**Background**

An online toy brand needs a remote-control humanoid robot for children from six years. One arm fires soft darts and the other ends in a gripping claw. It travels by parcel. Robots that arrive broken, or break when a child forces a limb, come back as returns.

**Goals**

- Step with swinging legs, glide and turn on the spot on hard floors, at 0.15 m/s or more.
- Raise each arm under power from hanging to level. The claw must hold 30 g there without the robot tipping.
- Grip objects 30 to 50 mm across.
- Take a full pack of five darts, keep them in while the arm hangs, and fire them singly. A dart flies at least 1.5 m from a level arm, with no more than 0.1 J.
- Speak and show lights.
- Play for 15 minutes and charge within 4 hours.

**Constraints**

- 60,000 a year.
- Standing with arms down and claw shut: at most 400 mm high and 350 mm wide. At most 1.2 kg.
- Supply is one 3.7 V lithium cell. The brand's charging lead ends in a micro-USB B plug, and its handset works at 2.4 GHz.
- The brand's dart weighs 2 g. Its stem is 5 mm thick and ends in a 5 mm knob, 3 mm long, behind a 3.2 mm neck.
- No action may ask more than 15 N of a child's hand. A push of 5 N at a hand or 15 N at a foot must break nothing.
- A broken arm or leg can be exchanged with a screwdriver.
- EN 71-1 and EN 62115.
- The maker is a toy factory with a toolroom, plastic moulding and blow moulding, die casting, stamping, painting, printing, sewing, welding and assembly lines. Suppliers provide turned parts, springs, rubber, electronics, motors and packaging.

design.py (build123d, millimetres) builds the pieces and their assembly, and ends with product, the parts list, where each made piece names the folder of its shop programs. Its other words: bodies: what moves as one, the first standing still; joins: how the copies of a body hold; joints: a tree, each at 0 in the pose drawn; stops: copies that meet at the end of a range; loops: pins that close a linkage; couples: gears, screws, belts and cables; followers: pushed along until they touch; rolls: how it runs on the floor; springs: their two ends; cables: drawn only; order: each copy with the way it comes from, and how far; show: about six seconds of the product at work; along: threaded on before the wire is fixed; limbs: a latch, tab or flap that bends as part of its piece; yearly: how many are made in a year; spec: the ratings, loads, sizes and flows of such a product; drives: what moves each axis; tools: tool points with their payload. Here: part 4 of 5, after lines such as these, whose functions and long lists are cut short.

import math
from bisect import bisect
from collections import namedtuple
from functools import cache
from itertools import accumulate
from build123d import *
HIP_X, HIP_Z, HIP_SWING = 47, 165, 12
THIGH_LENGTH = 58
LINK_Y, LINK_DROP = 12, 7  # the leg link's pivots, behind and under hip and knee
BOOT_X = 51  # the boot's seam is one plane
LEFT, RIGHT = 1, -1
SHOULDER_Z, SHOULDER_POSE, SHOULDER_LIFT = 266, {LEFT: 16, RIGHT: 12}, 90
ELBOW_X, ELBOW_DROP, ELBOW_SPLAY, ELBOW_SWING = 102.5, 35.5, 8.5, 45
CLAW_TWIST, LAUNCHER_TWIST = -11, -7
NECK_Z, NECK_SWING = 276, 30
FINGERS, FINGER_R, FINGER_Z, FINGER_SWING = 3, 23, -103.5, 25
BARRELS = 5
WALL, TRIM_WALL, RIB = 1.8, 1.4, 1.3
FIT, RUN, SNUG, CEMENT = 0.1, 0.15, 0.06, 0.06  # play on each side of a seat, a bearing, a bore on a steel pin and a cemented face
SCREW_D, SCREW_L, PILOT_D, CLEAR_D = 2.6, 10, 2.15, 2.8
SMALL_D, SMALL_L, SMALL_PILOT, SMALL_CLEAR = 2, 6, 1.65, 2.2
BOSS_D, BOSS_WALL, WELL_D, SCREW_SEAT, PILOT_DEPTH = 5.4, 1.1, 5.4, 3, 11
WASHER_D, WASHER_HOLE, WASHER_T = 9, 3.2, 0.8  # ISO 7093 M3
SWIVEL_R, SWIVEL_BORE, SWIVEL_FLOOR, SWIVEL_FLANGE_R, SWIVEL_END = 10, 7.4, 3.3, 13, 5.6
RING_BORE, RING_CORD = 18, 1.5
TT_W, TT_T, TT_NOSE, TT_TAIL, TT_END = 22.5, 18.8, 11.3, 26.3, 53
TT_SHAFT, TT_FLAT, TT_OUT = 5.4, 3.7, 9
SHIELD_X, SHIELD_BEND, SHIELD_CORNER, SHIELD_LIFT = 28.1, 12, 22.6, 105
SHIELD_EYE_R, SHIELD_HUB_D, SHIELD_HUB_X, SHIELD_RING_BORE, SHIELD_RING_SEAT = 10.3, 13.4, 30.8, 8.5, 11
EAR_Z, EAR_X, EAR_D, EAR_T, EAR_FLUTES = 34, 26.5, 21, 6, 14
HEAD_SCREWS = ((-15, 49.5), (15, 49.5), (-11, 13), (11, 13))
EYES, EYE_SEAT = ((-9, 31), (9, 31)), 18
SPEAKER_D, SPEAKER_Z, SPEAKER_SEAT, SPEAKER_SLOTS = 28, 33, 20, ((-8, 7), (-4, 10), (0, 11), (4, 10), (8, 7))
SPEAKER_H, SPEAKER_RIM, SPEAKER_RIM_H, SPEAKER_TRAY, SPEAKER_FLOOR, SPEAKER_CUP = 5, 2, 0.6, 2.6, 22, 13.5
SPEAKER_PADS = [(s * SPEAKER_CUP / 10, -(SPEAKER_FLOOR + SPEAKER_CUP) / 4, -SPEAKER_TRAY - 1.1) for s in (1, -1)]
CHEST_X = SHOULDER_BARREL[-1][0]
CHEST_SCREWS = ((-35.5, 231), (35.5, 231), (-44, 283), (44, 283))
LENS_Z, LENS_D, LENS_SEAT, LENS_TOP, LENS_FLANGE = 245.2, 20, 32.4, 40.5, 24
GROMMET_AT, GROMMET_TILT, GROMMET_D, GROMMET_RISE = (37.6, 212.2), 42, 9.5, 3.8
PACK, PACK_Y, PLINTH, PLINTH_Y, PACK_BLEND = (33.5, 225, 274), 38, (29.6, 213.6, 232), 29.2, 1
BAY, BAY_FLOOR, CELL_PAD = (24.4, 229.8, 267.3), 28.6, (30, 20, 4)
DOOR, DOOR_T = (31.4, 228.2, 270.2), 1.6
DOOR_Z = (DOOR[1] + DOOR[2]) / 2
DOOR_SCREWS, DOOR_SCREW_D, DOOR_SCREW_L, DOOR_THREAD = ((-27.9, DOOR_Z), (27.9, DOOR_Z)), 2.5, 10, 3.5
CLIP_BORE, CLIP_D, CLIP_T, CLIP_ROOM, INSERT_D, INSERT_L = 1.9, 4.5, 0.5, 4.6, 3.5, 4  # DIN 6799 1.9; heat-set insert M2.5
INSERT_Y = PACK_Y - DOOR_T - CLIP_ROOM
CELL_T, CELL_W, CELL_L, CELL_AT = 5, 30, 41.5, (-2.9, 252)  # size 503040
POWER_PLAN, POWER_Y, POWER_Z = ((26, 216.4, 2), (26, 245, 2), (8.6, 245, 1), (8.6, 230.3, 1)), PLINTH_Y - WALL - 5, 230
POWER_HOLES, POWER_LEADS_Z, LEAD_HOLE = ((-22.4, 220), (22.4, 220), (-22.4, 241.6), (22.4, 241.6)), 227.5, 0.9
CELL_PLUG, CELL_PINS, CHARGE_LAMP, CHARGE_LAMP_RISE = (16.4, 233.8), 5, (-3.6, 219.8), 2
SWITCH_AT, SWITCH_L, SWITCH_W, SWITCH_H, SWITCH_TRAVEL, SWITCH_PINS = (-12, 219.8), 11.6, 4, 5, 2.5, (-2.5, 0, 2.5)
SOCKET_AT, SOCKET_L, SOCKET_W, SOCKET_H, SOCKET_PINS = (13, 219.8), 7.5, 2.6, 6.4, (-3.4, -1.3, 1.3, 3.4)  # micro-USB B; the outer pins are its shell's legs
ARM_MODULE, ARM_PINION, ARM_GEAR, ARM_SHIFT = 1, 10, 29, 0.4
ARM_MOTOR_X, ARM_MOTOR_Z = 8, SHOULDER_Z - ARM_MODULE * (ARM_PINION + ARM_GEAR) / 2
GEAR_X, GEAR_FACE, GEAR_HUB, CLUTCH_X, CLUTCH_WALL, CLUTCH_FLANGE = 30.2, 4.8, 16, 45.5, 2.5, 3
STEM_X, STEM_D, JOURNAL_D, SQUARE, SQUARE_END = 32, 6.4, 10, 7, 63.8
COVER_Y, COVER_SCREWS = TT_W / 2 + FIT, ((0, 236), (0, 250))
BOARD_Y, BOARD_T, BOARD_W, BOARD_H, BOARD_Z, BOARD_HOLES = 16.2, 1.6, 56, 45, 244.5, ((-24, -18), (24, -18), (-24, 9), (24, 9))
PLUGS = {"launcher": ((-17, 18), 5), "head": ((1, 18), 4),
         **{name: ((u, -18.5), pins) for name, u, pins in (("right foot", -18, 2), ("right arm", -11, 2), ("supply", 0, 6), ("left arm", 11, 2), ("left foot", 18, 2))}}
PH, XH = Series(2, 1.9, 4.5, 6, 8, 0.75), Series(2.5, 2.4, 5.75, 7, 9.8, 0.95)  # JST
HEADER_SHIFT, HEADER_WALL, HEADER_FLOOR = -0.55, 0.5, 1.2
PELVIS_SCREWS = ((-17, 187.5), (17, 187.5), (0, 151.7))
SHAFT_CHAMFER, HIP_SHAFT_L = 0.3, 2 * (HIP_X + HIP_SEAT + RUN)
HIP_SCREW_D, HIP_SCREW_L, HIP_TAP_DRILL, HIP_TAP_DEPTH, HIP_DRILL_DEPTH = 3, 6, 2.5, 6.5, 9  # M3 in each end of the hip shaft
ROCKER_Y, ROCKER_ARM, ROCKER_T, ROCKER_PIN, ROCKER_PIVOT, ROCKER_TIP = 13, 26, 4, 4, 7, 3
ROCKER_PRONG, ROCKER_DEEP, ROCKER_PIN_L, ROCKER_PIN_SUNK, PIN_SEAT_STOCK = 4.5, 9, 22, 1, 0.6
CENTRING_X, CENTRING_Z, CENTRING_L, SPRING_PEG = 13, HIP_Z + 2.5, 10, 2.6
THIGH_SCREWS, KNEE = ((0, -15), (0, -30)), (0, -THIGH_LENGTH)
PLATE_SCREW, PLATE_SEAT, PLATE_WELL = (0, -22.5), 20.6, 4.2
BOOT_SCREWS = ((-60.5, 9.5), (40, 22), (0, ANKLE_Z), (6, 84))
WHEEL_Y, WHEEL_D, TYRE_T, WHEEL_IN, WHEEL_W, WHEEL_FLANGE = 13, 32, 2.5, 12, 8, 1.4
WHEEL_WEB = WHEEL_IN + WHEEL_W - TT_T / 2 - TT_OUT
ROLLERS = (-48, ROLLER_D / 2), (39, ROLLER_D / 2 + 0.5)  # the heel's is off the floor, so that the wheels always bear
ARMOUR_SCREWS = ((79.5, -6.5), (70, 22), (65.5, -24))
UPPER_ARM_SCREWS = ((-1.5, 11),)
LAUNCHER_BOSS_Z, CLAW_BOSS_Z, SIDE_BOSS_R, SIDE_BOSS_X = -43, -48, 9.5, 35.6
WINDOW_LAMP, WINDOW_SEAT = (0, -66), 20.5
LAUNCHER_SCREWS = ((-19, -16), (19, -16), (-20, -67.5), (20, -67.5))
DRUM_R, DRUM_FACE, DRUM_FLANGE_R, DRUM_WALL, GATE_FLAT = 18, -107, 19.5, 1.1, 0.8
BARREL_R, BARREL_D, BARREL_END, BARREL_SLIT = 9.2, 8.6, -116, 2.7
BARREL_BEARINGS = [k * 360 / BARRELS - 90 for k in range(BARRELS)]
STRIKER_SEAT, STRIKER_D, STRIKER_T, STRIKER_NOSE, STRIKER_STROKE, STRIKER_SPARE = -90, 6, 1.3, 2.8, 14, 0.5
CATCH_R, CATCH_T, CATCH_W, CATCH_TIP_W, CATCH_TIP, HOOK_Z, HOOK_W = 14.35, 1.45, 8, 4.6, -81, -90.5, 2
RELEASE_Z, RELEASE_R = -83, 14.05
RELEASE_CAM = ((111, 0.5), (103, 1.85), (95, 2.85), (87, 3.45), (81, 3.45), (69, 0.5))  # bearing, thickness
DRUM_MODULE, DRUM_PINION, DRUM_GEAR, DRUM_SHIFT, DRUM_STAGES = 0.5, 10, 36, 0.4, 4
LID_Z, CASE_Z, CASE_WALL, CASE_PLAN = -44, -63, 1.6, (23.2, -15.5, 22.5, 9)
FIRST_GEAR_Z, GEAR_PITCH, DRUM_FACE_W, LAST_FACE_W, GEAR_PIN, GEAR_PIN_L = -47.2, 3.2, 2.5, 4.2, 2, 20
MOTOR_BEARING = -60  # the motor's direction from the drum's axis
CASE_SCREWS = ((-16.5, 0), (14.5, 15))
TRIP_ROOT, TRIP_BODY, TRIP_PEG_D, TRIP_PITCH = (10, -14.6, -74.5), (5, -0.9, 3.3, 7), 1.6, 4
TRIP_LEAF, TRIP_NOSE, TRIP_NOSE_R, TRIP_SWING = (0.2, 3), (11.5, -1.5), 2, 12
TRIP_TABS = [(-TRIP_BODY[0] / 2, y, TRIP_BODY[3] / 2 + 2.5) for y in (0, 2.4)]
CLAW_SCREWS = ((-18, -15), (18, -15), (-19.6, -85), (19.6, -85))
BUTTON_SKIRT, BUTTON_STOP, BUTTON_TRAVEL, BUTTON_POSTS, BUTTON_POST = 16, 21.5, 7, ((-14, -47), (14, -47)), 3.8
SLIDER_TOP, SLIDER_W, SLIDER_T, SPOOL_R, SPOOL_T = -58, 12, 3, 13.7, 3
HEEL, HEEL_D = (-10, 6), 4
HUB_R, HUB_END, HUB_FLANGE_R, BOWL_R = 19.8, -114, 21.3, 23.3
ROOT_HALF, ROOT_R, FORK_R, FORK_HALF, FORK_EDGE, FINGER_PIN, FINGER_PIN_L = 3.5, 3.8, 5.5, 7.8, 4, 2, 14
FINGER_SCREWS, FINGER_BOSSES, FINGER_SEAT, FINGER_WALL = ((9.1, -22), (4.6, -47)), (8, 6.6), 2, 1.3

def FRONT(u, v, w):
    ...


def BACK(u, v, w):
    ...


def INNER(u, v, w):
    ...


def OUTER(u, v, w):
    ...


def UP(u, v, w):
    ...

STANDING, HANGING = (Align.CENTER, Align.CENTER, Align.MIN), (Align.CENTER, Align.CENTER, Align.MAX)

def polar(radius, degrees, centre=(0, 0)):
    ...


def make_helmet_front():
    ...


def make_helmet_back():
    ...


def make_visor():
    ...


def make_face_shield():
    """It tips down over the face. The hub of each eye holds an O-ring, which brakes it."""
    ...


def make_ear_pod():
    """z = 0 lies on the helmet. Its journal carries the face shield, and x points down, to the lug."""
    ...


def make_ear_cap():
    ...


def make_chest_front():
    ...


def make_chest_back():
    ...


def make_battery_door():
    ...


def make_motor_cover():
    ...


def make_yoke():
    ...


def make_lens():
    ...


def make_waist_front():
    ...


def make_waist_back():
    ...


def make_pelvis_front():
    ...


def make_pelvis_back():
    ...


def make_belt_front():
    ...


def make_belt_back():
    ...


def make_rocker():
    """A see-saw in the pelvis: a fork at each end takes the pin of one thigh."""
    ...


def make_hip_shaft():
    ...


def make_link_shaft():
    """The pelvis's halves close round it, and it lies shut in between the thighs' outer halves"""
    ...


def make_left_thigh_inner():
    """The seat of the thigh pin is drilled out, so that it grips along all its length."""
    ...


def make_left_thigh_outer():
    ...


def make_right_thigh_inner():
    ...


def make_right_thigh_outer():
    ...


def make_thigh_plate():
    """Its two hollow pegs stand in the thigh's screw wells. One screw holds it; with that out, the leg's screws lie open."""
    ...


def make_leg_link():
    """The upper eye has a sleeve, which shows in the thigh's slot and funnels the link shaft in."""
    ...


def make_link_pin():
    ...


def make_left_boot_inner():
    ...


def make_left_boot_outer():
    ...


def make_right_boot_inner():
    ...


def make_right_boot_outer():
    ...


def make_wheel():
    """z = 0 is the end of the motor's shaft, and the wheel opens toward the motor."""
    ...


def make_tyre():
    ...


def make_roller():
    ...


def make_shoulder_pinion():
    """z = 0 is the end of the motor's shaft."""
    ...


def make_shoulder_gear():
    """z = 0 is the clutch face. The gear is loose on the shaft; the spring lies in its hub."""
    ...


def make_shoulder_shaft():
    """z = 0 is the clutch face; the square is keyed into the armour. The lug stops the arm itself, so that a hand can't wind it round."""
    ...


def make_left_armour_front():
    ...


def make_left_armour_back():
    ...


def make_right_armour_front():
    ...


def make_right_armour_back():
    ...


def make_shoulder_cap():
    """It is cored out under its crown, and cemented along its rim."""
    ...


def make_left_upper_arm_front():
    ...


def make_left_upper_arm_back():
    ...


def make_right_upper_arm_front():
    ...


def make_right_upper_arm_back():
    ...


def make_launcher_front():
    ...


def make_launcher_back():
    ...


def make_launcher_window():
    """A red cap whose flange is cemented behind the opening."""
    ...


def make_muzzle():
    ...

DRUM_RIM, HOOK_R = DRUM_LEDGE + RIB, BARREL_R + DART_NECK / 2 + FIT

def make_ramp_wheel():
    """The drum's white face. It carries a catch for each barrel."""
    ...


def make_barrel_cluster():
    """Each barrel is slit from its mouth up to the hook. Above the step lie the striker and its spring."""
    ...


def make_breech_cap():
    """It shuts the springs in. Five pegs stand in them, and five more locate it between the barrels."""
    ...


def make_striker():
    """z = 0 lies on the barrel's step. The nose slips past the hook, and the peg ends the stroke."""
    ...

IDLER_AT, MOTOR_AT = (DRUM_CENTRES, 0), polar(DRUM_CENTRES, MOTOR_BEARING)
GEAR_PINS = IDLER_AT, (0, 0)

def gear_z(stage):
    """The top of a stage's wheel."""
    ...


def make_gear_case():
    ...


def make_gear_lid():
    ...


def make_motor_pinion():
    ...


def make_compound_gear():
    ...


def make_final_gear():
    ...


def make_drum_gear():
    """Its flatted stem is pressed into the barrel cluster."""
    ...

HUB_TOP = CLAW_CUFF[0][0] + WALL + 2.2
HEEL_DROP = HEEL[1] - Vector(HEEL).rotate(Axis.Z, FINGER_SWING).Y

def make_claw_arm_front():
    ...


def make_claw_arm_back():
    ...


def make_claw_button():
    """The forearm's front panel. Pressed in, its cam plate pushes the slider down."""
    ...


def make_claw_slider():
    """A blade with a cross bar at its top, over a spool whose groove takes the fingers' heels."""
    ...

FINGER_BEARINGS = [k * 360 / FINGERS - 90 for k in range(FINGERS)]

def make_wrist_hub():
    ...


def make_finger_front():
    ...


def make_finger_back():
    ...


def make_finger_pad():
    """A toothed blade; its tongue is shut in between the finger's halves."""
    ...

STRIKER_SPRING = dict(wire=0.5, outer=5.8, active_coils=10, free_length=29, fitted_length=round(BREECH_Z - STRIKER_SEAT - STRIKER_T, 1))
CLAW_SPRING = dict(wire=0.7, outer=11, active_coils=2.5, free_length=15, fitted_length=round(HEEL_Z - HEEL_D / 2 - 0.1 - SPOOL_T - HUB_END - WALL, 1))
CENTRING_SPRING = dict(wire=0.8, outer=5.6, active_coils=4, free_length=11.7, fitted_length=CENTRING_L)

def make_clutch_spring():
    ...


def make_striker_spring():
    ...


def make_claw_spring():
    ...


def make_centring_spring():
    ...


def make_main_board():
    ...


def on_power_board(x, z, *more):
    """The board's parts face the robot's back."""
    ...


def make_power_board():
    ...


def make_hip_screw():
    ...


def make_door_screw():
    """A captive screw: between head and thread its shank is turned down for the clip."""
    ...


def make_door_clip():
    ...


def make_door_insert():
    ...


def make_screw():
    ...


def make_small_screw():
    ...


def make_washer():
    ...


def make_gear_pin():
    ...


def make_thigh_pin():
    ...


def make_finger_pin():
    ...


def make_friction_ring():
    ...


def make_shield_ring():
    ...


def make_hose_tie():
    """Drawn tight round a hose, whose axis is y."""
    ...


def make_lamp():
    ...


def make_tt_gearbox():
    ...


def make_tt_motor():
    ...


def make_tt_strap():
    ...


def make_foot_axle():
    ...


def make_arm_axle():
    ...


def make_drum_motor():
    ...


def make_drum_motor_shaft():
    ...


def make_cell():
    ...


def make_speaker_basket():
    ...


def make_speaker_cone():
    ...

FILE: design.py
def make_speaker_gasket():
    with BuildPart() as gasket:
        Cylinder(SPEAKER_D / 2, SPEAKER_RIM_H, align=HANGING)
        Hole(SPEAKER_D / 2 - SPEAKER_RIM)
    return gasket.part


def make_speaker_terminals():
    with BuildPart() as terminals:
        with Locations((0, SPEAKER_PADS[0][1], -SPEAKER_TRAY - 0.5)):
            Box(SPEAKER_CUP * 0.38, (SPEAKER_FLOOR - SPEAKER_CUP) / 2 - 0.6, 0.6, align=HANGING)
        with Locations(*SPEAKER_PADS):
            Cylinder(SPEAKER_CUP * 0.08, 0.2, align=HANGING)
    return terminals.part


def make_cell_pad():
    with BuildPart() as pad:
        Box(*CELL_PAD, align=HANGING)
    return pad.part


def make_switch_body():
    with BuildPart() as case:
        Box(SWITCH_L, SWITCH_W, SWITCH_H, align=STANDING)
        with Locations((0, 0, SWITCH_H)):
            Box(2.7 + SWITCH_TRAVEL, 2.2, 2, mode=Mode.SUBTRACT)
        with Locations(*[(u, 0) for u in SWITCH_PINS]):
            Box(0.6, 0.4, 3.2, align=HANGING)
    return case.part


def make_switch_lever():
    with BuildPart() as lever, Locations((-SWITCH_TRAVEL / 2, 0, SWITCH_H - 0.95)):
        Box(2.5, 2, 4.95, align=STANDING)
    return lever.part


def make_charge_socket():
    with BuildPart() as socket:
        Box(SOCKET_L, SOCKET_W, SOCKET_H, align=STANDING)
        with Locations((0, 0, SOCKET_H)):
            Box(6.9, 1.85, 7, mode=Mode.SUBTRACT)
        Box(5, 0.6, SOCKET_H - 0.8, align=STANDING)
        with Locations(*[(u, 0) for u in SOCKET_PINS]):
            Box(0.6, 0.3, 2.4, align=HANGING)
    return socket.part


def header(pins, series=PH):
    length = pins * series.pitch + series.ends
    with BuildPart() as socket:
        with Locations((0, HEADER_SHIFT, 0)):
            Box(length, series.deep, series.high, align=STANDING)
        with Locations((0, HEADER_SHIFT, HEADER_FLOOR)):
            Box(length - 2 * HEADER_WALL, series.deep - 2 * HEADER_WALL, series.high, align=STANDING, mode=Mode.SUBTRACT)
        with Locations((0, HEADER_SHIFT + series.deep / 2, HEADER_FLOOR)):
            Box(length - 4.6, 2, series.high, align=STANDING, mode=Mode.SUBTRACT)  # the keyway
        with Locations((0, 0, 0.8)), GridLocations(series.pitch, 0, pins, 1):
            Box(0.5, 0.5, 8.4)
    return socket.part


def plug(pins, series=PH):
    length, inside = pins * series.pitch + series.ends, series.deep - 2 * HEADER_WALL + 0.04
    with BuildPart() as housing:
        with Locations((0, HEADER_SHIFT, HEADER_FLOOR)):
            Box(length - 2 * HEADER_WALL + 0.04, inside, series.plugged - HEADER_FLOOR, align=STANDING)
        with Locations((0, HEADER_SHIFT + (series.deep - HEADER_WALL) / 2, HEADER_FLOOR)):
            Box(length - 4.8, HEADER_WALL, series.plugged - HEADER_FLOOR, align=STANDING)  # the key
        with Locations((0, HEADER_SHIFT, series.plugged)):
            Box(length - 0.1, inside, 0.9, align=HANGING)
        with GridLocations(series.pitch, 0, pins, 1):
            Box(0.5, 0.5, 2 * series.high, mode=Mode.SUBTRACT)
            with Locations((0, 0, series.plugged)):
                Box(1.3, 1.3, 2, mode=Mode.SUBTRACT)
    return housing.part


def make_cell_header():
    return header(CELL_PINS, XH)


def make_cell_plug():
    return plug(CELL_PINS, XH)


def make_two_pin_header():
    return header(2)


def make_four_pin_header():
    return header(4)


def make_five_pin_header():
    return header(5)


def make_six_pin_header():
    return header(6)


def make_two_pin_plug():
    return plug(2)


def make_four_pin_plug():
    return plug(4)


def make_five_pin_plug():
    return plug(5)


def make_six_pin_plug():
    return plug(6)


def make_cycle_switch():
    length, front, back, high = TRIP_BODY
    with BuildPart() as case, Locations((-length / 2, (front + back) / 2, 0)):
        Box(length, back - front, high)
        with Locations(*[Location((0, 0, s * TRIP_PITCH / 2), (90, 0, 0)) for s in (1, -1)]):
            Hole(TRIP_PEG_D / 2 + 0.02)
        with Locations((length / 2, -(front + back) / 2, 0)):
            Cylinder(0.65, TRIP_LEAF[1] + 0.2, mode=Mode.SUBTRACT)  # the leaf's root
    return case.part


def make_cycle_terminals():
    with BuildPart() as tabs, Locations(*TRIP_TABS):
        Box(1.6, TRIP_LEAF[0], TRIP_TABS[0][2] - TRIP_BODY[3] / 2, align=HANGING)
    return tabs.part


def make_cycle_lever():
    with BuildPart() as lever, Locations(Location((0, 0, 0), TRIP_SWING)):
        Cylinder(0.6, TRIP_LEAF[1])
        Box(TRIP_NOSE[0], *TRIP_LEAF, align=(Align.MIN, Align.CENTER, Align.CENTER))
        with Locations(TRIP_NOSE):
            Cylinder(TRIP_NOSE_R, TRIP_LEAF[1])
    return lever.part


# ---------------------------------------------------------------- where everything stands
SIDES = {"left": LEFT, "right": RIGHT}
BASE, HEAD = Location(), Pos(0, 0, NECK_Z)
ARM = {s: Pos(0, 0, SHOULDER_Z) * Rot(-pose, 0, 0) for s, pose in SHOULDER_POSE.items()}
THIGH_AT = {s: Pos(s * HIP_X, 0, HIP_Z) for s in (LEFT, RIGHT)}
BOOT_AT = {s: Pos(s * BOOT_X, 0, 0) for s in (LEFT, RIGHT)}
ELBOW_AT = {s: ARM[s] * Location((s * ELBOW_X, 0, -ELBOW_DROP), (0, -s * ELBOW_SPLAY, 0)) for s in (LEFT, RIGHT)}
CLAW, GUN = ELBOW_AT[LEFT] * Rot(0, 0, CLAW_TWIST), ELBOW_AT[RIGHT] * Rot(0, 0, LAUNCHER_TWIST)
FINGER_AT = [CLAW * Rot(0, 0, a) * Pos(FINGER_R, 0, FINGER_Z) for a in FINGER_BEARINGS]
OUTWARD, INWARD = {LEFT: OUTER, RIGHT: INNER}, {LEFT: INNER, RIGHT: OUTER}


def facing(side, at, w, x_dir=None):
    """A place on a side, whose z points away from the parting face."""
    return Location(Plane(side(*at, w), x_dir=x_dir or side(1, 0, 0), z_dir=side(0, 0, 1)))


def meshing(turn, teeth, bearing, mate_teeth):
    """How far a gear is turned that meshes, in that direction, with one turned so far."""
    return bearing + 180 + 180 / mate_teeth - (turn - bearing) * teeth / mate_teeth


TT_CAN = Pos(0, 0, TT_T / 2)
FOOT_MOTOR_AT = {s: BOOT_AT[s] * facing(OUTWARD[s], (WHEEL_Y, WHEEL_D / 2), -TT_T / 2) for s in (LEFT, RIGHT)}
WHEEL_AT = [BOOT_AT[s] * facing(side, (WHEEL_Y, WHEEL_D / 2), TT_T / 2 + TT_OUT) for s in (LEFT, RIGHT) for side in (OUTER, INNER)]
ROLLER_AT = [BOOT_AT[s] * facing(OUTER, at, 0) for s in (LEFT, RIGHT) for at in ROLLERS]
ARM_MOTOR_AT = {s: facing(OUTWARD[s], (0, ARM_MOTOR_Z), ARM_MOTOR_X, (0, 0, 1)) for s in (LEFT, RIGHT)}
ARM_AXLE_AT = {s: at * Rot(0, 0, s * SHOULDER_POSE[s] * ARM_GEAR / ARM_PINION) for s, at in ARM_MOTOR_AT.items()}
CLUTCH_AT = {s: ARM[s] * facing(OUTWARD[s], (0, 0), CLUTCH_X, (0, 0, -1)) for s in (LEFT, RIGHT)}
INNER_WASHER_AT = [at * Pos(0, 0, STEM_X - CLUTCH_X) * Rot(180, 0, 0) for at in CLUTCH_AT.values()]
OUTER_WASHER_AT = [at * Pos(0, 0, SQUARE_END - CLUTCH_X) for at in CLUTCH_AT.values()]
ROCKER_WASHER_AT = facing(BACK, (0, HIP_Z), ROCKER_T / 2 + RUN - ROCKER_Y)
HIP_WASHER_AT = [facing(side, (0, HIP_Z), HIP_SHAFT_L / 2) for side in (OUTER, INNER)]
POWER_AT = facing(BACK, (0, POWER_Z), POWER_Y - BOARD_T, (-1, 0, 0))
CELL_PLUG_AT = POWER_AT * Pos(*on_power_board(*CELL_PLUG), BOARD_T)
DOOR_SCREW_AT = [facing(BACK, at, PACK_Y, (0, 0, 1)) for at in DOOR_SCREWS]
BARREL_AT = [GUN * Rot(0, 0, a) * Pos(BARREL_R, 0, STRIKER_SEAT) for a in BARREL_BEARINGS]
TIE_AT = [*(facing(FRONT, (s * GROMMET_AT[0], GROMMET_AT[1]), 0, FRONT(*polar(1, 90 - s * GROMMET_TILT), 0)) * Pos(0, 5 * s) for s in (LEFT, RIGHT)),
          *(frame * Location((5 - SIDE_BOSS_X, 0, z), 90) for frame, z in ((CLAW, CLAW_BOSS_Z), (GUN, LAUNCHER_BOSS_Z)))]
BOARD_AT, EAR_AT = facing(FRONT, (0, BOARD_Z), BOARD_Y), [HEAD * facing(side, (0, EAR_Z), EAR_X, (0, 0, -1)) for side in (OUTER, INNER)]
SHIELD_AT = HEAD * Pos(0, 0, EAR_Z) * Rot(-SHIELD_LIFT, 0, 0)
HEADER_AT = {count: [BOARD_AT * Pos(*at, BOARD_T) for at, pins in PLUGS.values() if pins == count] for count in (2, 4, 5, 6)}
SWITCH_PLACE, SOCKET_PLACE = facing(BACK, SWITCH_AT, POWER_Y), facing(BACK, SOCKET_AT, POWER_Y)
SPEAKER_AT, DOOR_AT = HEAD * facing(BACK, (0, SPEAKER_Z), SPEAKER_SEAT, (-1, 0, 0)), facing(BACK, (0, DOOR_Z), PACK_Y - DOOR_T)
TRIP_AT = GUN * Location(TRIP_ROOT, 180)
DRUM_MOTOR_AT = GUN * Location((*MOTOR_AT, LID_Z), (180, 0, 90))
LAMP_AT = [*(HEAD * facing(FRONT, at, EYE_SEAT - 1) for at in EYES), GUN * facing(FRONT, WINDOW_LAMP, WINDOW_SEAT - 1), facing(BACK, CHARGE_LAMP, POWER_Y + CHARGE_LAMP_RISE)]
GEAR_AXES, GEAR_TURNS = (IDLER_AT, (0, 0), IDLER_AT), [0]
for bearing in (0, 180, 0, 2 * MOTOR_BEARING):  # from the drum back to the motor
    GEAR_TURNS.insert(0, meshing(GEAR_TURNS[0], DRUM_GEAR, bearing, DRUM_PINION))
GEAR_AT = [GUN * Location((*at, gear_z(k)), GEAR_TURNS[k + 1]) for k, at in enumerate(GEAR_AXES)]


def seats(frame, side, places, w=SCREW_SEAT):
    return [frame * facing(side, at, w) for at in places]


on_washer = Pos(0, 0, WASHER_T)
SCREWS = {"head": seats(HEAD, BACK, HEAD_SCREWS), "chest": seats(BASE, BACK, CHEST_SCREWS), "cover": seats(BASE, FRONT, COVER_SCREWS), "drum": [GUN * Location((0, 0, DRUM_FACE), (180, 0, 0))],
          "pelvis": seats(BASE, BACK, PELVIS_SCREWS), "rocker": [ROCKER_WASHER_AT * on_washer], "claw": seats(CLAW, FRONT, CLAW_SCREWS), "launcher": seats(GUN, BACK, LAUNCHER_SCREWS)}
SMALL_SCREWS = {"board": [BOARD_AT * Pos(*at, BOARD_T) for at in BOARD_HOLES], "gear case": seats(GUN, UP, CASE_SCREWS, LID_Z),
                "power board": [POWER_AT * Location(on_power_board(*at, 0), (180, 0, 0)) for at in POWER_HOLES],
                **{f"finger {k}": seats(at, BACK, FINGER_SCREWS, FINGER_SEAT) for k, at in enumerate(FINGER_AT, 1)}}
for k, (name, s) in enumerate(SIDES.items()):
    handed = lambda places: [(s * u, v) for u, v in places]
    SCREWS |= {f"{name} thigh": seats(THIGH_AT[s], OUTWARD[s], (*THIGH_SCREWS, KNEE)), f"{name} boot": seats(BOOT_AT[s], INWARD[s], BOOT_SCREWS),
               f"{name} armour": seats(ARM[s], BACK, handed(ARMOUR_SCREWS)), f"{name} upper arm": seats(ELBOW_AT[s], BACK, handed(UPPER_ARM_SCREWS)),
               f"{name} shaft": [INNER_WASHER_AT[k] * on_washer, OUTER_WASHER_AT[k] * on_washer]}
    SMALL_SCREWS |= {f"{name} wheels": [at * Pos(0, 0, WHEEL_WEB) for at in WHEEL_AT[2 * k:2 * k + 2]],
                     f"{name} plate": seats(THIGH_AT[s], OUTWARD[s], [PLATE_SCREW], PLATE_SEAT + TRIM_WALL)}


def copies(places, piece):
    return [place * piece for place in places]


if __name__ == "__main__":
    assembly = Compound(children=[
        BASE * make_chest_back(),  # Chest back-1
        BASE * make_chest_front(),  # Chest front-1
        BASE * make_yoke(),  # Yoke-1
        facing(FRONT, (0, LENS_Z), LENS_SEAT) * make_lens(),  # Lens-1
        BASE * make_waist_front(),  # Waist front-1
        BASE * make_waist_back(),  # Waist back-1
        BASE * make_motor_cover(),  # Motor cover-1
        DOOR_AT * make_battery_door(),  # Battery door-1
        DOOR_AT * Pos(CELL_AT[0], 0) * make_cell_pad(),  # Cell pad-1
        *copies(DOOR_SCREW_AT, make_door_screw()),  # Door screw
        *copies([at * Pos(0, 0, -DOOR_T - CLIP_T) for at in DOOR_SCREW_AT], make_door_clip()),  # Door clip
        *copies([at * Pos(0, 0, INSERT_Y - PACK_Y) for at in DOOR_SCREW_AT], make_door_insert()),  # Door insert
        BOARD_AT * make_main_board(),  # Main board-1
        POWER_AT * make_power_board(),  # Power board-1
        CELL_PLUG_AT * make_cell_header(),  # Cell header-1
        CELL_PLUG_AT * make_cell_plug(),  # Cell plug-1
        *copies(HEADER_AT[2], make_two_pin_header()),  # Two-pin header
        *copies(HEADER_AT[4], make_four_pin_header()),  # Four-pin header
        *copies(HEADER_AT[5], make_five_pin_header()),  # Five-pin header
        *copies(HEADER_AT[6], make_six_pin_header()),  # Six-pin header
        *copies(HEADER_AT[2], make_two_pin_plug()),  # Two-pin plug
        *copies(HEADER_AT[4], make_four_pin_plug()),  # Four-pin plug
        *copies(HEADER_AT[5], make_five_pin_plug()),  # Five-pin plug
        *copies(HEADER_AT[6], make_six_pin_plug()),  # Six-pin plug
        facing(BACK, CELL_AT, BAY_FLOOR) * make_cell(),  # Cell-1
        SWITCH_PLACE * make_switch_body(),  # Switch body-1
        SWITCH_PLACE * make_switch_lever(),  # Switch lever-1
        SOCKET_PLACE * make_charge_socket(),  # Charge socket-1

        HEAD * make_helmet_front(),  # Helmet front-1
        HEAD * make_helmet_back(),  # Helmet back-1
        HEAD * make_visor(),  # Visor-1
        SHIELD_AT * make_face_shield(),  # Face shield-1
        *copies([at * Pos(0, 0, SHIELD_X + RING_CORD / 2 + RUN - EAR_X) for at in EAR_AT], make_shield_ring()),  # Shield ring
        *copies(EAR_AT, make_ear_pod()),  # Ear pod
        *copies([at * Pos(0, 0, EAR_T) for at in EAR_AT], make_ear_cap()),  # Ear cap
        SPEAKER_AT * make_speaker_basket(),  # Speaker basket-1
        SPEAKER_AT * make_speaker_cone(),  # Speaker cone-1
        SPEAKER_AT * make_speaker_gasket(),  # Speaker gasket-1
        SPEAKER_AT * make_speaker_terminals(),  # Speaker terminals-1
        *copies(LAMP_AT, make_lamp()),  # Lamp
        *copies([at * Pos(0, 0, -SWIVEL_FLOOR / 2) for at in (HEAD, *ELBOW_AT.values())], make_friction_ring()),  # Friction ring

        BASE * make_pelvis_front(),  # Pelvis front-1
        BASE * make_pelvis_back(),  # Pelvis back-1
        BASE * make_belt_front(),  # Belt front-1
        BASE * make_belt_back(),  # Belt back-1
        facing(FRONT, (0, HIP_Z), ROCKER_Y) * make_rocker(),  # Rocker-1
        *copies([Pos(s * CENTRING_X, -ROCKER_Y, CENTRING_Z) for s in (LEFT, RIGHT)], make_centring_spring()),  # Centring spring
        facing(OUTER, (0, HIP_Z), 0) * make_hip_shaft(),  # Hip shaft-1
        facing(OUTER, (LINK_Y, HIP_Z - LINK_DROP), 0) * make_link_shaft(),  # Link shaft-1
        *copies([at * on_washer for at in HIP_WASHER_AT], make_hip_screw()),  # Hip screw

        THIGH_AT[LEFT] * make_left_thigh_inner(),  # Left thigh inner-1
        THIGH_AT[LEFT] * make_left_thigh_outer(),  # Left thigh outer-1
        THIGH_AT[RIGHT] * make_right_thigh_inner(),  # Right thigh inner-1
        THIGH_AT[RIGHT] * make_right_thigh_outer(),  # Right thigh outer-1
        *copies([THIGH_AT[LEFT], THIGH_AT[RIGHT] * Rot(0, 0, 180)], make_thigh_plate()),  # Thigh plate
        *copies([at * facing(OUTWARD[s], (-ROCKER_Y, 0), -ROCKER_PIN_SUNK - ROCKER_PIN_L) for s, at in THIGH_AT.items()], make_thigh_pin()),  # Thigh pin
        *copies([at * facing(INWARD[s], (LINK_Y, -LINK_DROP - THIGH_LENGTH / 2), 0, (0, 0, 1)) for s, at in THIGH_AT.items()], make_leg_link()),  # Leg link
        *copies([at * facing(OUTER, (LINK_Y, -LINK_DROP - THIGH_LENGTH), 0) for at in THIGH_AT.values()], make_link_pin()),  # Link pin
        BOOT_AT[LEFT] * make_left_boot_inner(),  # Left boot inner-1
        BOOT_AT[LEFT] * make_left_boot_outer(),  # Left boot outer-1
        BOOT_AT[RIGHT] * make_right_boot_inner(),  # Right boot inner-1
        BOOT_AT[RIGHT] * make_right_boot_outer(),  # Right boot outer-1
        *copies(FOOT_MOTOR_AT.values(), make_tt_gearbox()),  # Foot gearbox
        *copies([at * TT_CAN for at in FOOT_MOTOR_AT.values()], make_tt_motor()),  # Foot motor
        *copies(FOOT_MOTOR_AT.values(), make_tt_strap()),  # Foot motor strap
        *copies(FOOT_MOTOR_AT.values(), make_foot_axle()),  # Foot axle
        *copies(WHEEL_AT, make_wheel()),  # Wheel
        *copies([at * Pos(0, 0, WHEEL_WEB) for at in WHEEL_AT], make_tyre()),  # Tyre
        *copies(ROLLER_AT, make_roller()),  # Roller

        *copies(ARM_MOTOR_AT.values(), make_tt_gearbox()),  # Arm gearbox
        *copies([at * TT_CAN for at in ARM_MOTOR_AT.values()], make_tt_motor()),  # Arm motor
        *copies(ARM_MOTOR_AT.values(), make_tt_strap()),  # Arm motor strap
        *copies(ARM_AXLE_AT.values(), make_arm_axle()),  # Arm axle
        *copies([at * Pos(0, 0, TT_T + TT_OUT) for at in ARM_AXLE_AT.values()], make_shoulder_pinion()),  # Shoulder pinion
        *copies(CLUTCH_AT.values(), make_shoulder_gear()),  # Shoulder gear
        *copies(CLUTCH_AT.values(), make_shoulder_shaft()),  # Shoulder shaft
        *copies([at * Pos(0, 0, STEM_X - CLUTCH_X) for at in CLUTCH_AT.values()], make_clutch_spring()),  # Clutch spring
        *copies([*INNER_WASHER_AT, *OUTER_WASHER_AT, ROCKER_WASHER_AT, *HIP_WASHER_AT], make_washer()),  # Washer
        ARM[LEFT] * make_left_armour_front(),  # Left armour front-1
        ARM[LEFT] * make_left_armour_back(),  # Left armour back-1
        ARM[RIGHT] * make_right_armour_front(),  # Right armour front-1
        ARM[RIGHT] * make_right_armour_back(),  # Right armour back-1
        *copies([ARM[LEFT], ARM[RIGHT] * Rot(0, 0, 180)], make_shoulder_cap()),  # Shoulder cap
        ELBOW_AT[LEFT] * make_left_upper_arm_front(),  # Left upper arm front-1
        ELBOW_AT[LEFT] * make_left_upper_arm_back(),  # Left upper arm back-1
        ELBOW_AT[RIGHT] * make_right_upper_arm_front(),  # Right upper arm front-1
        ELBOW_AT[RIGHT] * make_right_upper_arm_back(),  # Right upper arm back-1

        GUN * make_launcher_front(),  # Launcher front-1
        GUN * make_launcher_back(),  # Launcher back-1
        GUN * make_launcher_window(),  # Launcher window-1
        GUN * make_muzzle(),  # Muzzle-1
        GUN * make_ramp_wheel(),  # Ramp wheel-1
        GUN * make_barrel_cluster(),  # Barrel cluster-1
        GUN * make_breech_cap(),  # Breech cap-1
        *copies(BARREL_AT, make_striker()),  # Striker
        *copies([at * Pos(0, 0, STRIKER_T) for at in BARREL_AT], make_striker_spring()),  # Striker spring
        GUN * make_gear_case(),  # Gear case-1
        GUN * make_gear_lid(),  # Gear lid-1
        DRUM_MOTOR_AT * make_drum_motor(),  # Drum motor-1
        DRUM_MOTOR_AT * make_drum_motor_shaft(),  # Drum motor shaft-1
        GUN * Location((*MOTOR_AT, gear_z(0) + 1), GEAR_TURNS[0]) * make_motor_pinion(),  # Motor pinion-1
        *copies(GEAR_AT[:-1], make_compound_gear()),  # Compound gear
        GEAR_AT[-1] * make_final_gear(),  # Final gear-1
        GUN * Pos(0, 0, gear_z(DRUM_STAGES - 1)) * make_drum_gear(),  # Drum gear-1
        *copies([GUN * Pos(*at, LID_Z - 0.2 - GEAR_PIN_L) for at in GEAR_PINS], make_gear_pin()),  # Gear pin
        TRIP_AT * make_cycle_switch(),  # Cycle switch-1
        TRIP_AT * make_cycle_terminals(),  # Cycle terminals-1
        TRIP_AT * make_cycle_lever(),  # Cycle lever-1

        CLAW * make_claw_arm_front(),  # Claw arm front-1
        CLAW * make_claw_arm_back(),  # Claw arm back-1
        CLAW * make_claw_button(),  # Claw button-1
        CLAW * make_claw_slider(),  # Claw slider-1
        CLAW * Pos(0, 0, HUB_END + WALL) * make_claw_spring(),  # Claw spring-1
        CLAW * make_wrist_hub(),  # Wrist hub-1
        *copies(FINGER_AT, make_finger_front()),  # Finger front
        *copies(FINGER_AT, make_finger_back()),  # Finger back
        *copies([at * Location(Plane.XZ) for at in FINGER_AT], make_finger_pad()),  # Finger pad
        *copies([at * facing(FRONT, (0, 0), -FINGER_PIN_L / 2) for at in FINGER_AT], make_finger_pin()),  # Finger pin

        *copies(TIE_AT, make_hose_tie()),  # Hose tie
        *copies([at for group in SCREWS.values() for at in group], make_screw()),  # Screw
        *copies([at for group in SMALL_SCREWS.values() for at in group], make_small_screw()),  # Small screw
    ])


# ---------------------------------------------------------------- the product
WHITE, BLUE, RED, SILVER, BLACK, GREY = "white plastic", "#0b55c4 plastic", "#b8161d plastic", "silver paint", "#1c1d1f plastic", "#5d6168 plastic"
SMOKED = "#3a3d3e clear smoked plastic"
MADE = {
    ("ABS", WHITE): "Chest back, Chest front, Motor cover, Battery door, Helmet front, Helmet back, Pelvis front, Pelvis back, Left thigh inner, Left thigh outer, Right thigh inner, "
                    "Right thigh outer, Left boot inner, Left boot outer, Right boot inner, Right boot outer, Wheel, Left armour front, Left armour back, Right armour front, "
                    "Right armour back, Launcher front, Launcher back, Claw arm front, Claw arm back, Claw button",
    ("ABS", BLUE): "Yoke, Belt front, Belt back, Thigh plate",
    ("ABS", RED): "Ear cap, Muzzle, Barrel cluster, Breech cap, Wrist hub",
    ("ABS", SILVER): "Waist front, Waist back, Shoulder cap, Left upper arm front, Left upper arm back, Right upper arm front, Right upper arm back",
    ("ABS", BLACK): "Ear pod",
    ("ABS", GREY): "Finger front, Finger back",
    ("PC", "#15151a plastic"): "Visor",
    ("PC", SMOKED): "Face shield",
    ("PC", "#7a1016 plastic"): "Lens, Launcher window",
    ("acetal (POM)", WHITE): "Rocker, Roller, Shoulder gear, Ramp wheel, Compound gear, Final gear, Drum gear, Claw slider",
    ("acetal (POM)", BLACK): "Leg link",
    ("PA6", WHITE): "Shoulder pinion, Shoulder shaft, Striker, Motor pinion, Gear case, Gear lid",
    ("TPE", "#2c2f34 plastic"): "Tyre, Finger pad",
    ("mild steel S235", "zinc steel"): "Hip shaft",
    ("spring steel", "steel"): "Link shaft, Link pin, Clutch spring, Striker spring, Claw spring, Centring spring",
    ("FR4", "green"): "Main board, Power board",
}
FOOT_TT = "TT gear motor 1:48, 3-6 V, 200 rpm, shaft on both sides, with suppression capacitor"
ARM_TT = "TT gear motor 1:220, 3 V, 52 rpm, 0.26 N m and 1.8 A stalled, shaft on one side, with suppression capacitor"
MOTOR_130, SLIDE_SWITCH = "small brushed DC motor 130, 3.7 V, 13000 rpm, knurled shaft, with suppression capacitor", "slide switch SPDT, 11.6 x 4, 2.5 mm travel, lever 4"
LEAF_SWITCH, SPEAKER = "leaf switch, normally open, 16 V 0.5 A, leaf 12 long, closes at 1 mm, travel 4 mm", "small loudspeaker 28 x 5, 16 ohm, 0.5 W"


def unit(name, material, finish, grams, **more):
    return {"bought": name, "material": material, "finish": finish, "grams": grams, **more}


pieces = {name: {"folder": name.lower().replace(" ", "_"), "material": material, "finish": finish} for (material, finish), names in MADE.items() for name in names.split(", ")}
for limb, motor in (("Foot", FOOT_TT), ("Arm", ARM_TT)):
    pieces |= {f"{limb} gearbox": unit(motor, "abs", "yellow plastic", 11), f"{limb} motor": unit(motor, "zinc steel", "zinc steel", 17),
               f"{limb} motor strap": unit(motor, "pc", "clear", 0.4, flexible=True), f"{limb} axle": unit(motor, "nylon", WHITE, 1)}
WAYS = {2: "Two-pin", 4: "Four-pin", 5: "Five-pin", 6: "Six-pin"}
for pins, size in WAYS.items():
    pieces |= {f"{size} header": unit(f"JST B{pins}B-PH-K header, 2 mm pitch, 2 A a contact", "nylon", WHITE, 0.06 * pins),
               f"{size} plug": unit(f"JST PHR-{pins} plug with crimp contacts, 2 A a contact", "nylon", WHITE, 0.05 * pins)}
HEADERS, PLUGGED = ([f"{WAYS[pins]} {half}-{k}" for pins, places in HEADER_AT.items() for k in range(1, len(places) + 1)] for half in ("header", "plug"))

pieces |= {
    "Drum motor": unit(MOTOR_130, "steel", "zinc steel", 16.6), "Drum motor shaft": unit(MOTOR_130, "steel", "steel", 0.3),
    "Switch body": unit(SLIDE_SWITCH, "zinc steel", "zinc steel", 0.5), "Switch lever": unit(SLIDE_SWITCH, "pom", BLACK, 0.04),
    "Cycle switch": unit(LEAF_SWITCH, "pbt", BLACK, 0.2), "Cycle terminals": unit(LEAF_SWITCH, "phosphor bronze", "silver-plated", 0.014),
    "Cycle lever": unit(LEAF_SWITCH, "phosphor bronze", "silver-plated", 0.12),
    "Cell": unit("lithium polymer pouch cell 503040, 3.7 V, 600 mAh, 10 C, with 7 A protection board, 10k thermistor and JST XH lead", "foil pouch, lithium polymer", "silver foil", 13),
    "Cell header": unit(f"JST B{CELL_PINS}B-XH-A header, 2.5 mm pitch, 3 A a contact", "nylon", WHITE, 0.5),
    "Cell plug": unit(f"JST XHP-{CELL_PINS} plug with crimp contacts, 3 A a contact", "nylon", WHITE, 0.45),
    "Cell pad": unit("self-adhesive foam pad 30 x 20 x 4", "foam", "black", 0.2),
    "Door screw": unit(f"captive pan head screw M{DOOR_SCREW_D} x {DOOR_SCREW_L}, cross recess, shank {CLIP_BORE}", "mild steel", "zinc steel", 0.5,
                       threads=[{"male": True, "d": DOOR_SCREW_D, "pitch": 0.45, "from": [0, 0, DOOR_THREAD - DOOR_SCREW_L], "to": [0, 0, -DOOR_SCREW_L]}]),
    "Door clip": {"bought": f"DIN6799 {CLIP_BORE}", "flexible": True}, "Door insert": {"bought": f"INSERT M{DOOR_SCREW_D}x{INSERT_L}"},
    "Speaker basket": unit(SPEAKER, "zinc steel", "zinc steel", 5.2), "Speaker cone": unit(SPEAKER, "paper or polyester film", "black", 0.16, flexible=True),
    "Speaker gasket": unit(SPEAKER, "grey board", "grey", 0.08), "Speaker terminals": unit(SPEAKER, "epoxy board with solder pads", "green", 0.03),
    "Charge socket": unit("micro-USB B socket, upright, power only, through-hole legs, 5 V 1 A", "stainless steel", "steel", 0.4),
    "Hose tie": unit("cable tie 2.5 x 100, nylon, 80 N", "pa66", "natural white nylon", 0.3, flexible=True),
    "Gear pin": unit(f"steel pin {GEAR_PIN} x {GEAR_PIN_L}, knurled at one end", "mild steel", "zinc steel", 0.49),
    "Thigh pin": unit(f"steel pin {ROCKER_PIN} x {ROCKER_PIN_L}, knurled at one end", "mild steel", "zinc steel", 2.2),
    "Finger pin": unit(f"steel pin {FINGER_PIN} x {FINGER_PIN_L}, knurled at one end", "mild steel", "zinc steel", 0.29),
    "Washer": unit("large or penny washer ISO7093 M3, 9 x 0.8, zinc steel", "mild steel", "zinc steel", 0.35),
    "Lamp": {"bought": "LED 3"}, "Friction ring": {"bought": f"ORING {RING_BORE}x{RING_CORD}"}, "Shield ring": {"bought": f"ORING {SHIELD_RING_BORE}x{RING_CORD}"},
    "Hip screw": {"bought": f"ISO7045 M{HIP_SCREW_D}x{HIP_SCREW_L}"},  # with a locking patch
    "Screw": {"bought": f"TAPPING {SCREW_D}x{SCREW_L}"}, "Small screw": {"bought": f"TAPPING {SMALL_D}x{SMALL_L}"},
}


def point(frame, *xyz):
    return [round(v, 3) for v in (frame * Pos(*xyz)).position]


def way(frame, *xyz):
    return [round(v, 6) for v in (frame * Pos(*xyz)).position - frame.position]


def named(names, k=1):
    """Copy k of each of the pieces, but where a name has its own number."""
    return [name if name[-1].isdigit() or name[0] == "@" else f"{name}-{k}" for name in names.split(", ")]


def each(name, count):
    return ", ".join(f"{name}-{k + 1}" for k in range(count))


def numbered(name, groups):
    ends = accumulate(map(len, groups.values()))
    return {group: [f"{name}-{n + 1}" for n in range(end - len(places), end)] for (group, places), end in zip(groups.items(), ends)}


FASTENERS = numbered("Screw", SCREWS) | numbered("Small screw", SMALL_SCREWS)
X, Y, Z = (1, 0, 0), (0, 1, 0), (0, 0, 1)


def joint(name, kind, on, moves, frame, at, axis, **more):
    return {"name": name, "type": kind, "on": on, "moves": moves, "at": point(frame, *at), "axis": way(frame, *axis), **more}


def swivel(name, on, moves, frame, swing, pose, ring, lug, ribs):
    """A hinge that is set by hand: an O-ring brakes it, and a lug stops it between two ribs."""
    ends = [-swing - pose, swing - pose]
    joints.append(joint(name, "hinge", on, moves, frame, (0, 0, 0), Z, range=ends, holds_by=[ring, ribs]))
    stops.extend({"joint": name, "at": end, "between": [lug, ribs]} for end in ends)


def spring(copy, fixed, moving, frame, fitted_length, **_):
    """Between two bodies; the frame is that of its lower end."""
    return {"copy": copy, "from": [fixed, point(frame, 0, 0, 0)], "to": [moving, point(frame, 0, 0, fitted_length)]}


SPEAKER_PARTS = "Speaker basket, Speaker cone, Speaker gasket, Speaker terminals"
bodies = {
    "frame": named("Chest back"),
    "switch lever": named("Switch lever"),
    "head": named("Helmet front, Helmet back, Visor, Ear pod-1, Ear pod-2, Ear cap-1, Ear cap-2, Shield ring-1, Shield ring-2, Lamp-1, Lamp-2, Friction ring-1, " + SPEAKER_PARTS) + FASTENERS["head"],
    "face shield": named("Face shield"),
    "rocker": named("Rocker"),
    "launcher": named("Launcher front, Launcher back, Launcher window, Lamp-3, Muzzle, Gear case, Gear lid, Drum motor, Gear pin-1, Gear pin-2, Cycle switch, Cycle terminals, Hose tie-4")
                + FASTENERS["launcher"] + FASTENERS["gear case"],
    "drum": named("Ramp wheel, Barrel cluster, Breech cap, Drum gear, " + each("Striker spring", BARRELS)) + FASTENERS["drum"],
    "drum rotor": named("Drum motor shaft, Motor pinion"),
    "cycle lever": named("Cycle lever"),
    "claw arm": named("Claw arm front, Claw arm back, Wrist hub, Claw spring, Finger pin-1, Finger pin-2, Finger pin-3, Hose tie-3") + FASTENERS["claw"],
    "claw button": named("Claw button"),
    "claw slider": named("Claw slider"),
}
CEMENTED = (("Yoke", "Chest front"), ("Lens", "Chest front"), ("Belt front", "Pelvis front"), ("Belt back", "Pelvis back"),
            ("Visor", "Helmet front"), ("Speaker gasket", "Helmet back"), ("Cell pad", "Battery door"), ("Lamp-1", "Visor"), ("Lamp-2", "Visor"),
            ("Launcher window", "Launcher front"), ("Lamp-3", "Launcher window"), ("Cycle switch", "Launcher front"))
PRESSED = (("Gear pin-1", "Gear lid"), ("Gear pin-2", "Gear lid"), ("Motor pinion", "Drum motor shaft"), ("Drum gear", "Barrel cluster"), ("Door insert-1", "Chest back"), ("Door insert-2", "Chest back"))
ON_POWER_BOARD = "Switch body, Charge socket, Cell header, Lamp-4"
joins = [[*named(", ".join(pair)), how] for how, pairs in (("glue", CEMENTED), ("press", PRESSED), ("weld", [("Breech cap", "Barrel cluster")])) for pair in pairs]
joins += [[f"Door clip-{k}", f"Door screw-{k}", "snap"] for k in (1, 2)]
joins += [[part, board, "solder"] for board, parts in (("Main board-1", HEADERS), ("Power board-1", named(ON_POWER_BOARD))) for part in parts]
joins += [[mate, socket, "press"] for socket, mate in zip([*HEADERS, "Cell header-1"], [*PLUGGED, "Cell plug-1"])]  # a plug holds by its friction lock and pulls out by hand
joints, stops, loops, couples, drives, springs = [], [], [], [], [], []
ROCKER_SWING = math.degrees(math.asin(ROCKER_Y * math.sin(math.radians(HIP_SWING)) / ROCKER_ARM))
joints += [joint("power switch", "slide", "frame", "switch lever", SWITCH_PLACE, (0, 0, SWITCH_H), X, range=[0, SWITCH_TRAVEL], holds_by=named("Switch lever, Switch body")),
           joint("rocker", "hinge", "frame", "rocker", BASE, (0, -ROCKER_Y, HIP_Z), Y)]
swivel("neck", "frame", "head", HEAD, NECK_SWING, 0, "Friction ring-1", "Helmet back-1", "Chest back-1")
# A finger tips the face shield about the ears' axis. Its two O-rings, squeezed by a sixth, hold it with about 0.1 N m; its weight asks 0.001.
joints += [joint("face shield", "hinge", "head", "face shield", SHIELD_AT, (0, 0, 0), X, range=[0, SHIELD_LIFT], holds_by=named("Shield ring, Face shield"))]
stops += [{"joint": "face shield", "at": end, "between": named("Face shield, Ear pod")} for end in (0, SHIELD_LIFT)]

# Legs and shoulders. The wheels of the two boots run in turn, which swings the legs; the rocker makes them swing against each other.
FOOT_STALL, FOOT_SPEED, ARM_STALL, ARM_SPEED = 0.046, 740, 0.26, 370  # at the gear motors' shafts: N m, degrees a second. A quarter of the stall torque is rated.
# The greased clutch stays in mesh under the motor's peak, which its current limit sets, and clicks over only when a hand forces the arm.
ARM_RATIO, SPUR_EFFICIENCY, SHOULDER_PEAK = ARM_GEAR / ARM_PINION, 0.9, 0.33
for k, (side, s) in enumerate(SIDES.items(), 1):
    Side, pair, hip = side.title(), (2 * k - 1, 2 * k), THIGH_AT[s]
    bodies |= {f"{side} thigh": named(f"{Side} thigh inner-1, {Side} thigh outer-1, Thigh plate, Thigh pin", k) + FASTENERS[f"{side} thigh"] + FASTENERS[f"{side} plate"],
               f"{side} link": named("Leg link", k),
               f"{side} boot": named(f"{Side} boot inner-1, {Side} boot outer-1, Foot gearbox, Foot motor, Foot motor strap, Link pin", k) + FASTENERS[f"{side} boot"],
               f"{side} wheels": named("Foot axle", k) + [name for n in pair for name in named("Wheel, Tyre", n)] + FASTENERS[f"{side} wheels"],
               f"{side} pinion": named("Arm axle, Shoulder pinion", k),
               # The gear turns with the arm until a hand makes the clutch click
               f"{side} arm": named(f"Shoulder gear, Shoulder shaft, Clutch spring, Washer, Washer-{k + 2}, Shoulder cap, Friction ring-{k + 1}", k)
                              + named(f"{Side} armour front, {Side} armour back, {Side} upper arm front, {Side} upper arm back")
                              + FASTENERS[f"{side} shaft"] + FASTENERS[f"{side} armour"] + FASTENERS[f"{side} upper arm"]}
    joins += [[f"Ear pod-{k}", "Helmet front-1", "glue"], [f"Ear cap-{k}", f"Ear pod-{k}", "glue"], [f"Shoulder cap-{k}", f"{Side} armour front-1", "glue"],
              [f"Thigh pin-{k}", f"{Side} thigh inner-1", "press"], *([f"Tyre-{n}", f"Wheel-{n}", "press"] for n in pair)]
    # The wheels swing the hip, and the rocker's springs centre it
    joints += [joint(f"{side} hip", "hinge", "frame", f"{side} thigh", hip, (0, 0, 0), X, range=[-HIP_SWING, HIP_SWING], holds_by="load"),
               joint(f"{side} knee", "hinge", f"{side} thigh", f"{side} boot", hip, (0, 0, -THIGH_LENGTH), X, range=[-HIP_SWING, HIP_SWING]),
               joint(f"{side} link", "hinge", "frame", f"{side} link", hip, (0, LINK_Y, -LINK_DROP), X, range=[-HIP_SWING, HIP_SWING]),
               joint(f"{side} wheels", "hinge", f"{side} boot", f"{side} wheels", BOOT_AT[s], (0, WHEEL_Y, WHEEL_D / 2), X),
               joint(f"{side} shoulder", "hinge", "frame", f"{side} arm", BASE, (s * CHEST_X, 0, SHOULDER_Z), (-1, 0, 0), range=[-SHOULDER_POSE[s], SHOULDER_LIFT - SHOULDER_POSE[s]]),
               joint(f"{side} pinion", "hinge", "frame", f"{side} pinion", BASE, (s * GEAR_X, 0, ARM_MOTOR_Z), (-1, 0, 0))]
    for n, end, at in zip(pair, ("toe", "heel"), ROLLERS):
        bodies[f"{side} {end} roller"] = named("Roller", n)
        joints.append(joint(f"{side} {end} roller", "hinge", f"{side} boot", f"{side} {end} roller", BOOT_AT[s], (0, *at), X))
    stops += [{"joint": f"{side} hip", "at": end, "between": named(f"Thigh pin-{k}, Pelvis front")} for end in (-HIP_SWING, HIP_SWING)]
    stops += [{"joint": f"{side} shoulder", "at": end - SHOULDER_POSE[s], "between": named(f"Shoulder shaft-{k}, Chest {half}")} for end, half in ((0, "front"), (SHOULDER_LIFT, "back"))]
    loops += [{"between": [f"{side} link", f"{side} boot"], "at": point(hip, 0, LINK_Y, -LINK_DROP - THIGH_LENGTH), "axis": X}]
    couples += [{"follows": f"{side} pinion", "drive": f"{side} shoulder", "ratio": -ARM_RATIO, "between": named("Shoulder pinion, Shoulder gear", k)}]
    springs += [spring(f"Centring spring-{k}", "rocker", "frame", Pos(s * CENTRING_X, -ROCKER_Y, CENTRING_Z), **CENTRING_SPRING)]
    drives += [{"joint": f"{side} wheels", "by": named("Foot gearbox, Foot axle", k), "rated": round(FOOT_STALL / 4, 3), "peak": FOOT_STALL, "speed": FOOT_SPEED},
               {"joint": f"{side} shoulder", "by": named("Arm gearbox, Arm axle", k), "rated": round(SPUR_EFFICIENCY * ARM_RATIO * ARM_STALL / 4, 2), "peak": SHOULDER_PEAK, "speed": round(ARM_SPEED / ARM_RATIO)}]
swivel("left elbow", "left arm", "claw arm", CLAW, ELBOW_SWING, CLAW_TWIST, "Friction ring-2", "Left upper arm back-1", "Claw arm back-1")
swivel("right elbow", "right arm", "launcher", GUN, ELBOW_SWING, LAUNCHER_TWIST, "Friction ring-3", "Right upper arm back-1", "Launcher back-1")

# The launcher: loading a dart stores 80 mJ in its barrel's spring. The motor turns the drum, the cam lets one catch go after the other, and each dart leaves at 8 m/s.
DOWN, DRUM_RATIO = (0, 0, -1), (DRUM_GEAR / DRUM_PINION) ** DRUM_STAGES
TRAIN = (("drum rotor", "Motor pinion-1", MOTOR_AT), *zip(("gear 1", "gear 2", "gear 3"), named("Compound gear-1, Compound gear-2, Final gear"), GEAR_AXES), ("drum", "Drum gear-1", (0, 0)))
bodies |= {name: [copy] for name, copy, _ in TRAIN[1:-1]}
joints += [joint(name, "hinge", "launcher", name, GUN, (*at, CASE_Z), DOWN) for name, _, at in TRAIN]
couples += [{"follows": fast, "drive": slow, "ratio": -DRUM_GEAR / DRUM_PINION, "between": [pinion, wheel]} for (fast, pinion, _), (slow, wheel, _) in reversed(list(zip(TRAIN, TRAIN[1:])))]
joints += [joint("cycle lever", "hinge", "launcher", "cycle lever", TRIP_AT, (0, 0, 0), Z, range=[-TRIP_SWING, 0])]
followers, limbs = [{"joint": "cycle lever", "between": named("Cycle lever, Barrel cluster"), "toward": -1}], []
CATCH_SWING = math.degrees(math.atan2(RELEASE_R + max(thick for _, thick in RELEASE_CAM) - CATCH_R, RELEASE_Z - DRUM_RIM))
for k, (bearing, at) in enumerate(zip(BARREL_BEARINGS, BARREL_AT), 1):
    bodies[f"striker {k}"] = named("Striker", k)
    joints.append(joint(f"striker {k}", "slide", "drum", f"striker {k}", at, (0, 0, 0), Z, range=[0, STRIKER_STROKE + STRIKER_SPARE]))
    springs.append(spring(f"Striker spring-{k}", f"striker {k}", "drum", at * Pos(0, 0, STRIKER_T), **STRIKER_SPRING))
    corners = [Vector(r, s * CATCH_W / 2).rotate(Axis.Z, bearing) for r in (HOOK_R - 0.3, CATCH_R + CATCH_T + 0.1) for s in (1, -1)]
    box = [[round(pick(c.X for c in corners), 2), round(pick(c.Y for c in corners), 2), z] for pick, z in ((min, round(DRUM_RIM + 0.1, 1)), (max, CATCH_TIP + 1))]
    limbs.append({"name": f"catch {k}", "of": "Ramp wheel-1", "box": box, "at": point(at, CATCH_R + CATCH_T / 2 - BARREL_R, 0, DRUM_RIM - STRIKER_SEAT), "axis": way(at, *Y), "range": [0, round(CATCH_SWING, 1)]})
    followers.append({"joint": f"catch {k}", "between": [f"catch {k}", "Gear case-1"], "toward": -1})
# Greased, a catch asks 0.05 N m of the drum for a third of each step. Peak and speed are those behind the motor's limiting resistors.
drives += [{"joint": "drum", "by": named("Drum motor, Drum motor shaft"), "rated": 0.06, "peak": 0.12, "speed": round(8000 * 6 / DRUM_RATIO)}]

# The claw: 12 N of a thumb on the panel cam the slider down, which spreads the fingers. The spring brings them back, and they grip what is 27 to 55 across.
CAM_SLOPE = Vector(0, BUTTON_TRAVEL, HEEL_DROP).normalized()
joints += [joint("claw button", "slide", "claw arm", "claw button", CLAW, (0, -BUTTON_SKIRT, BUTTON_POSTS[0][1]), Y, range=[0, BUTTON_TRAVEL], holds_by="hand"),
           joint("claw slider", "slide", "claw arm", "claw slider", CLAW, (0, 0, HUB_TOP), DOWN, range=[0, round(HEEL_DROP, 2)])]
loops += [{"type": "slot", "between": ["claw button", "claw slider"], "at": point(CLAW, 0, 0, SLIDER_TOP), "axis": way(CLAW, *X), "along": way(CLAW, *CAM_SLOPE)}]
springs += [spring("Claw spring-1", "claw arm", "claw slider", CLAW * Pos(0, 0, HUB_END + WALL), **CLAW_SPRING)]
for k, at in enumerate(FINGER_AT, 1):
    bodies[f"finger {k}"] = named("Finger front, Finger back, Finger pad", k) + FASTENERS[f"finger {k}"]
    joins.append([f"Finger pin-{k}", "Wrist hub-1", "press"])
    joints.append(joint(f"finger {k}", "hinge", "claw arm", f"finger {k}", at, (0, 0, 0), (0, -1, 0), range=[0, FINGER_SWING]))
    loops.append({"type": "slot", "between": ["claw slider", f"finger {k}"], "at": point(at, HEEL[0], 0, HEEL[1]), "axis": way(at, *Y), "along": way(at, *X)})
# The rocker's ratio changes by 2 % over the swing
couples += [{"follows": "rocker", "drive": "left hip", "ratio": ROCKER_SWING / HIP_SWING, "between": named("Rocker, Thigh pin-1")},
            {"follows": "right hip", "drive": "rocker", "ratio": -HIP_SWING / ROCKER_SWING, "between": named("Thigh pin-2, Rocker")}]


# ---------------------------------------------------------------- order of assembly
def first(names, k=1):
    return {"put": named(names, k)}


def put(names, frame, side, travel, k=1):
    """The copies come from that side of the frame."""
    return {"put": named(names, k), "from": way(frame, *(side(0, 0, 1) if callable(side) else side)), "travel": travel}


def screwed(group, travel=45, only=slice(None)):
    return put(", ".join(FASTENERS[group][only]), (SCREWS | SMALL_SCREWS)[group][only][0], Z, travel)


def tied(names):
    return {"put": named(names), "in_place": "tied"}


def group(name, *steps):
    return {"group": name, "steps": list(steps)}


ONE, OTHER = slice(1), slice(1, 2)
order = []
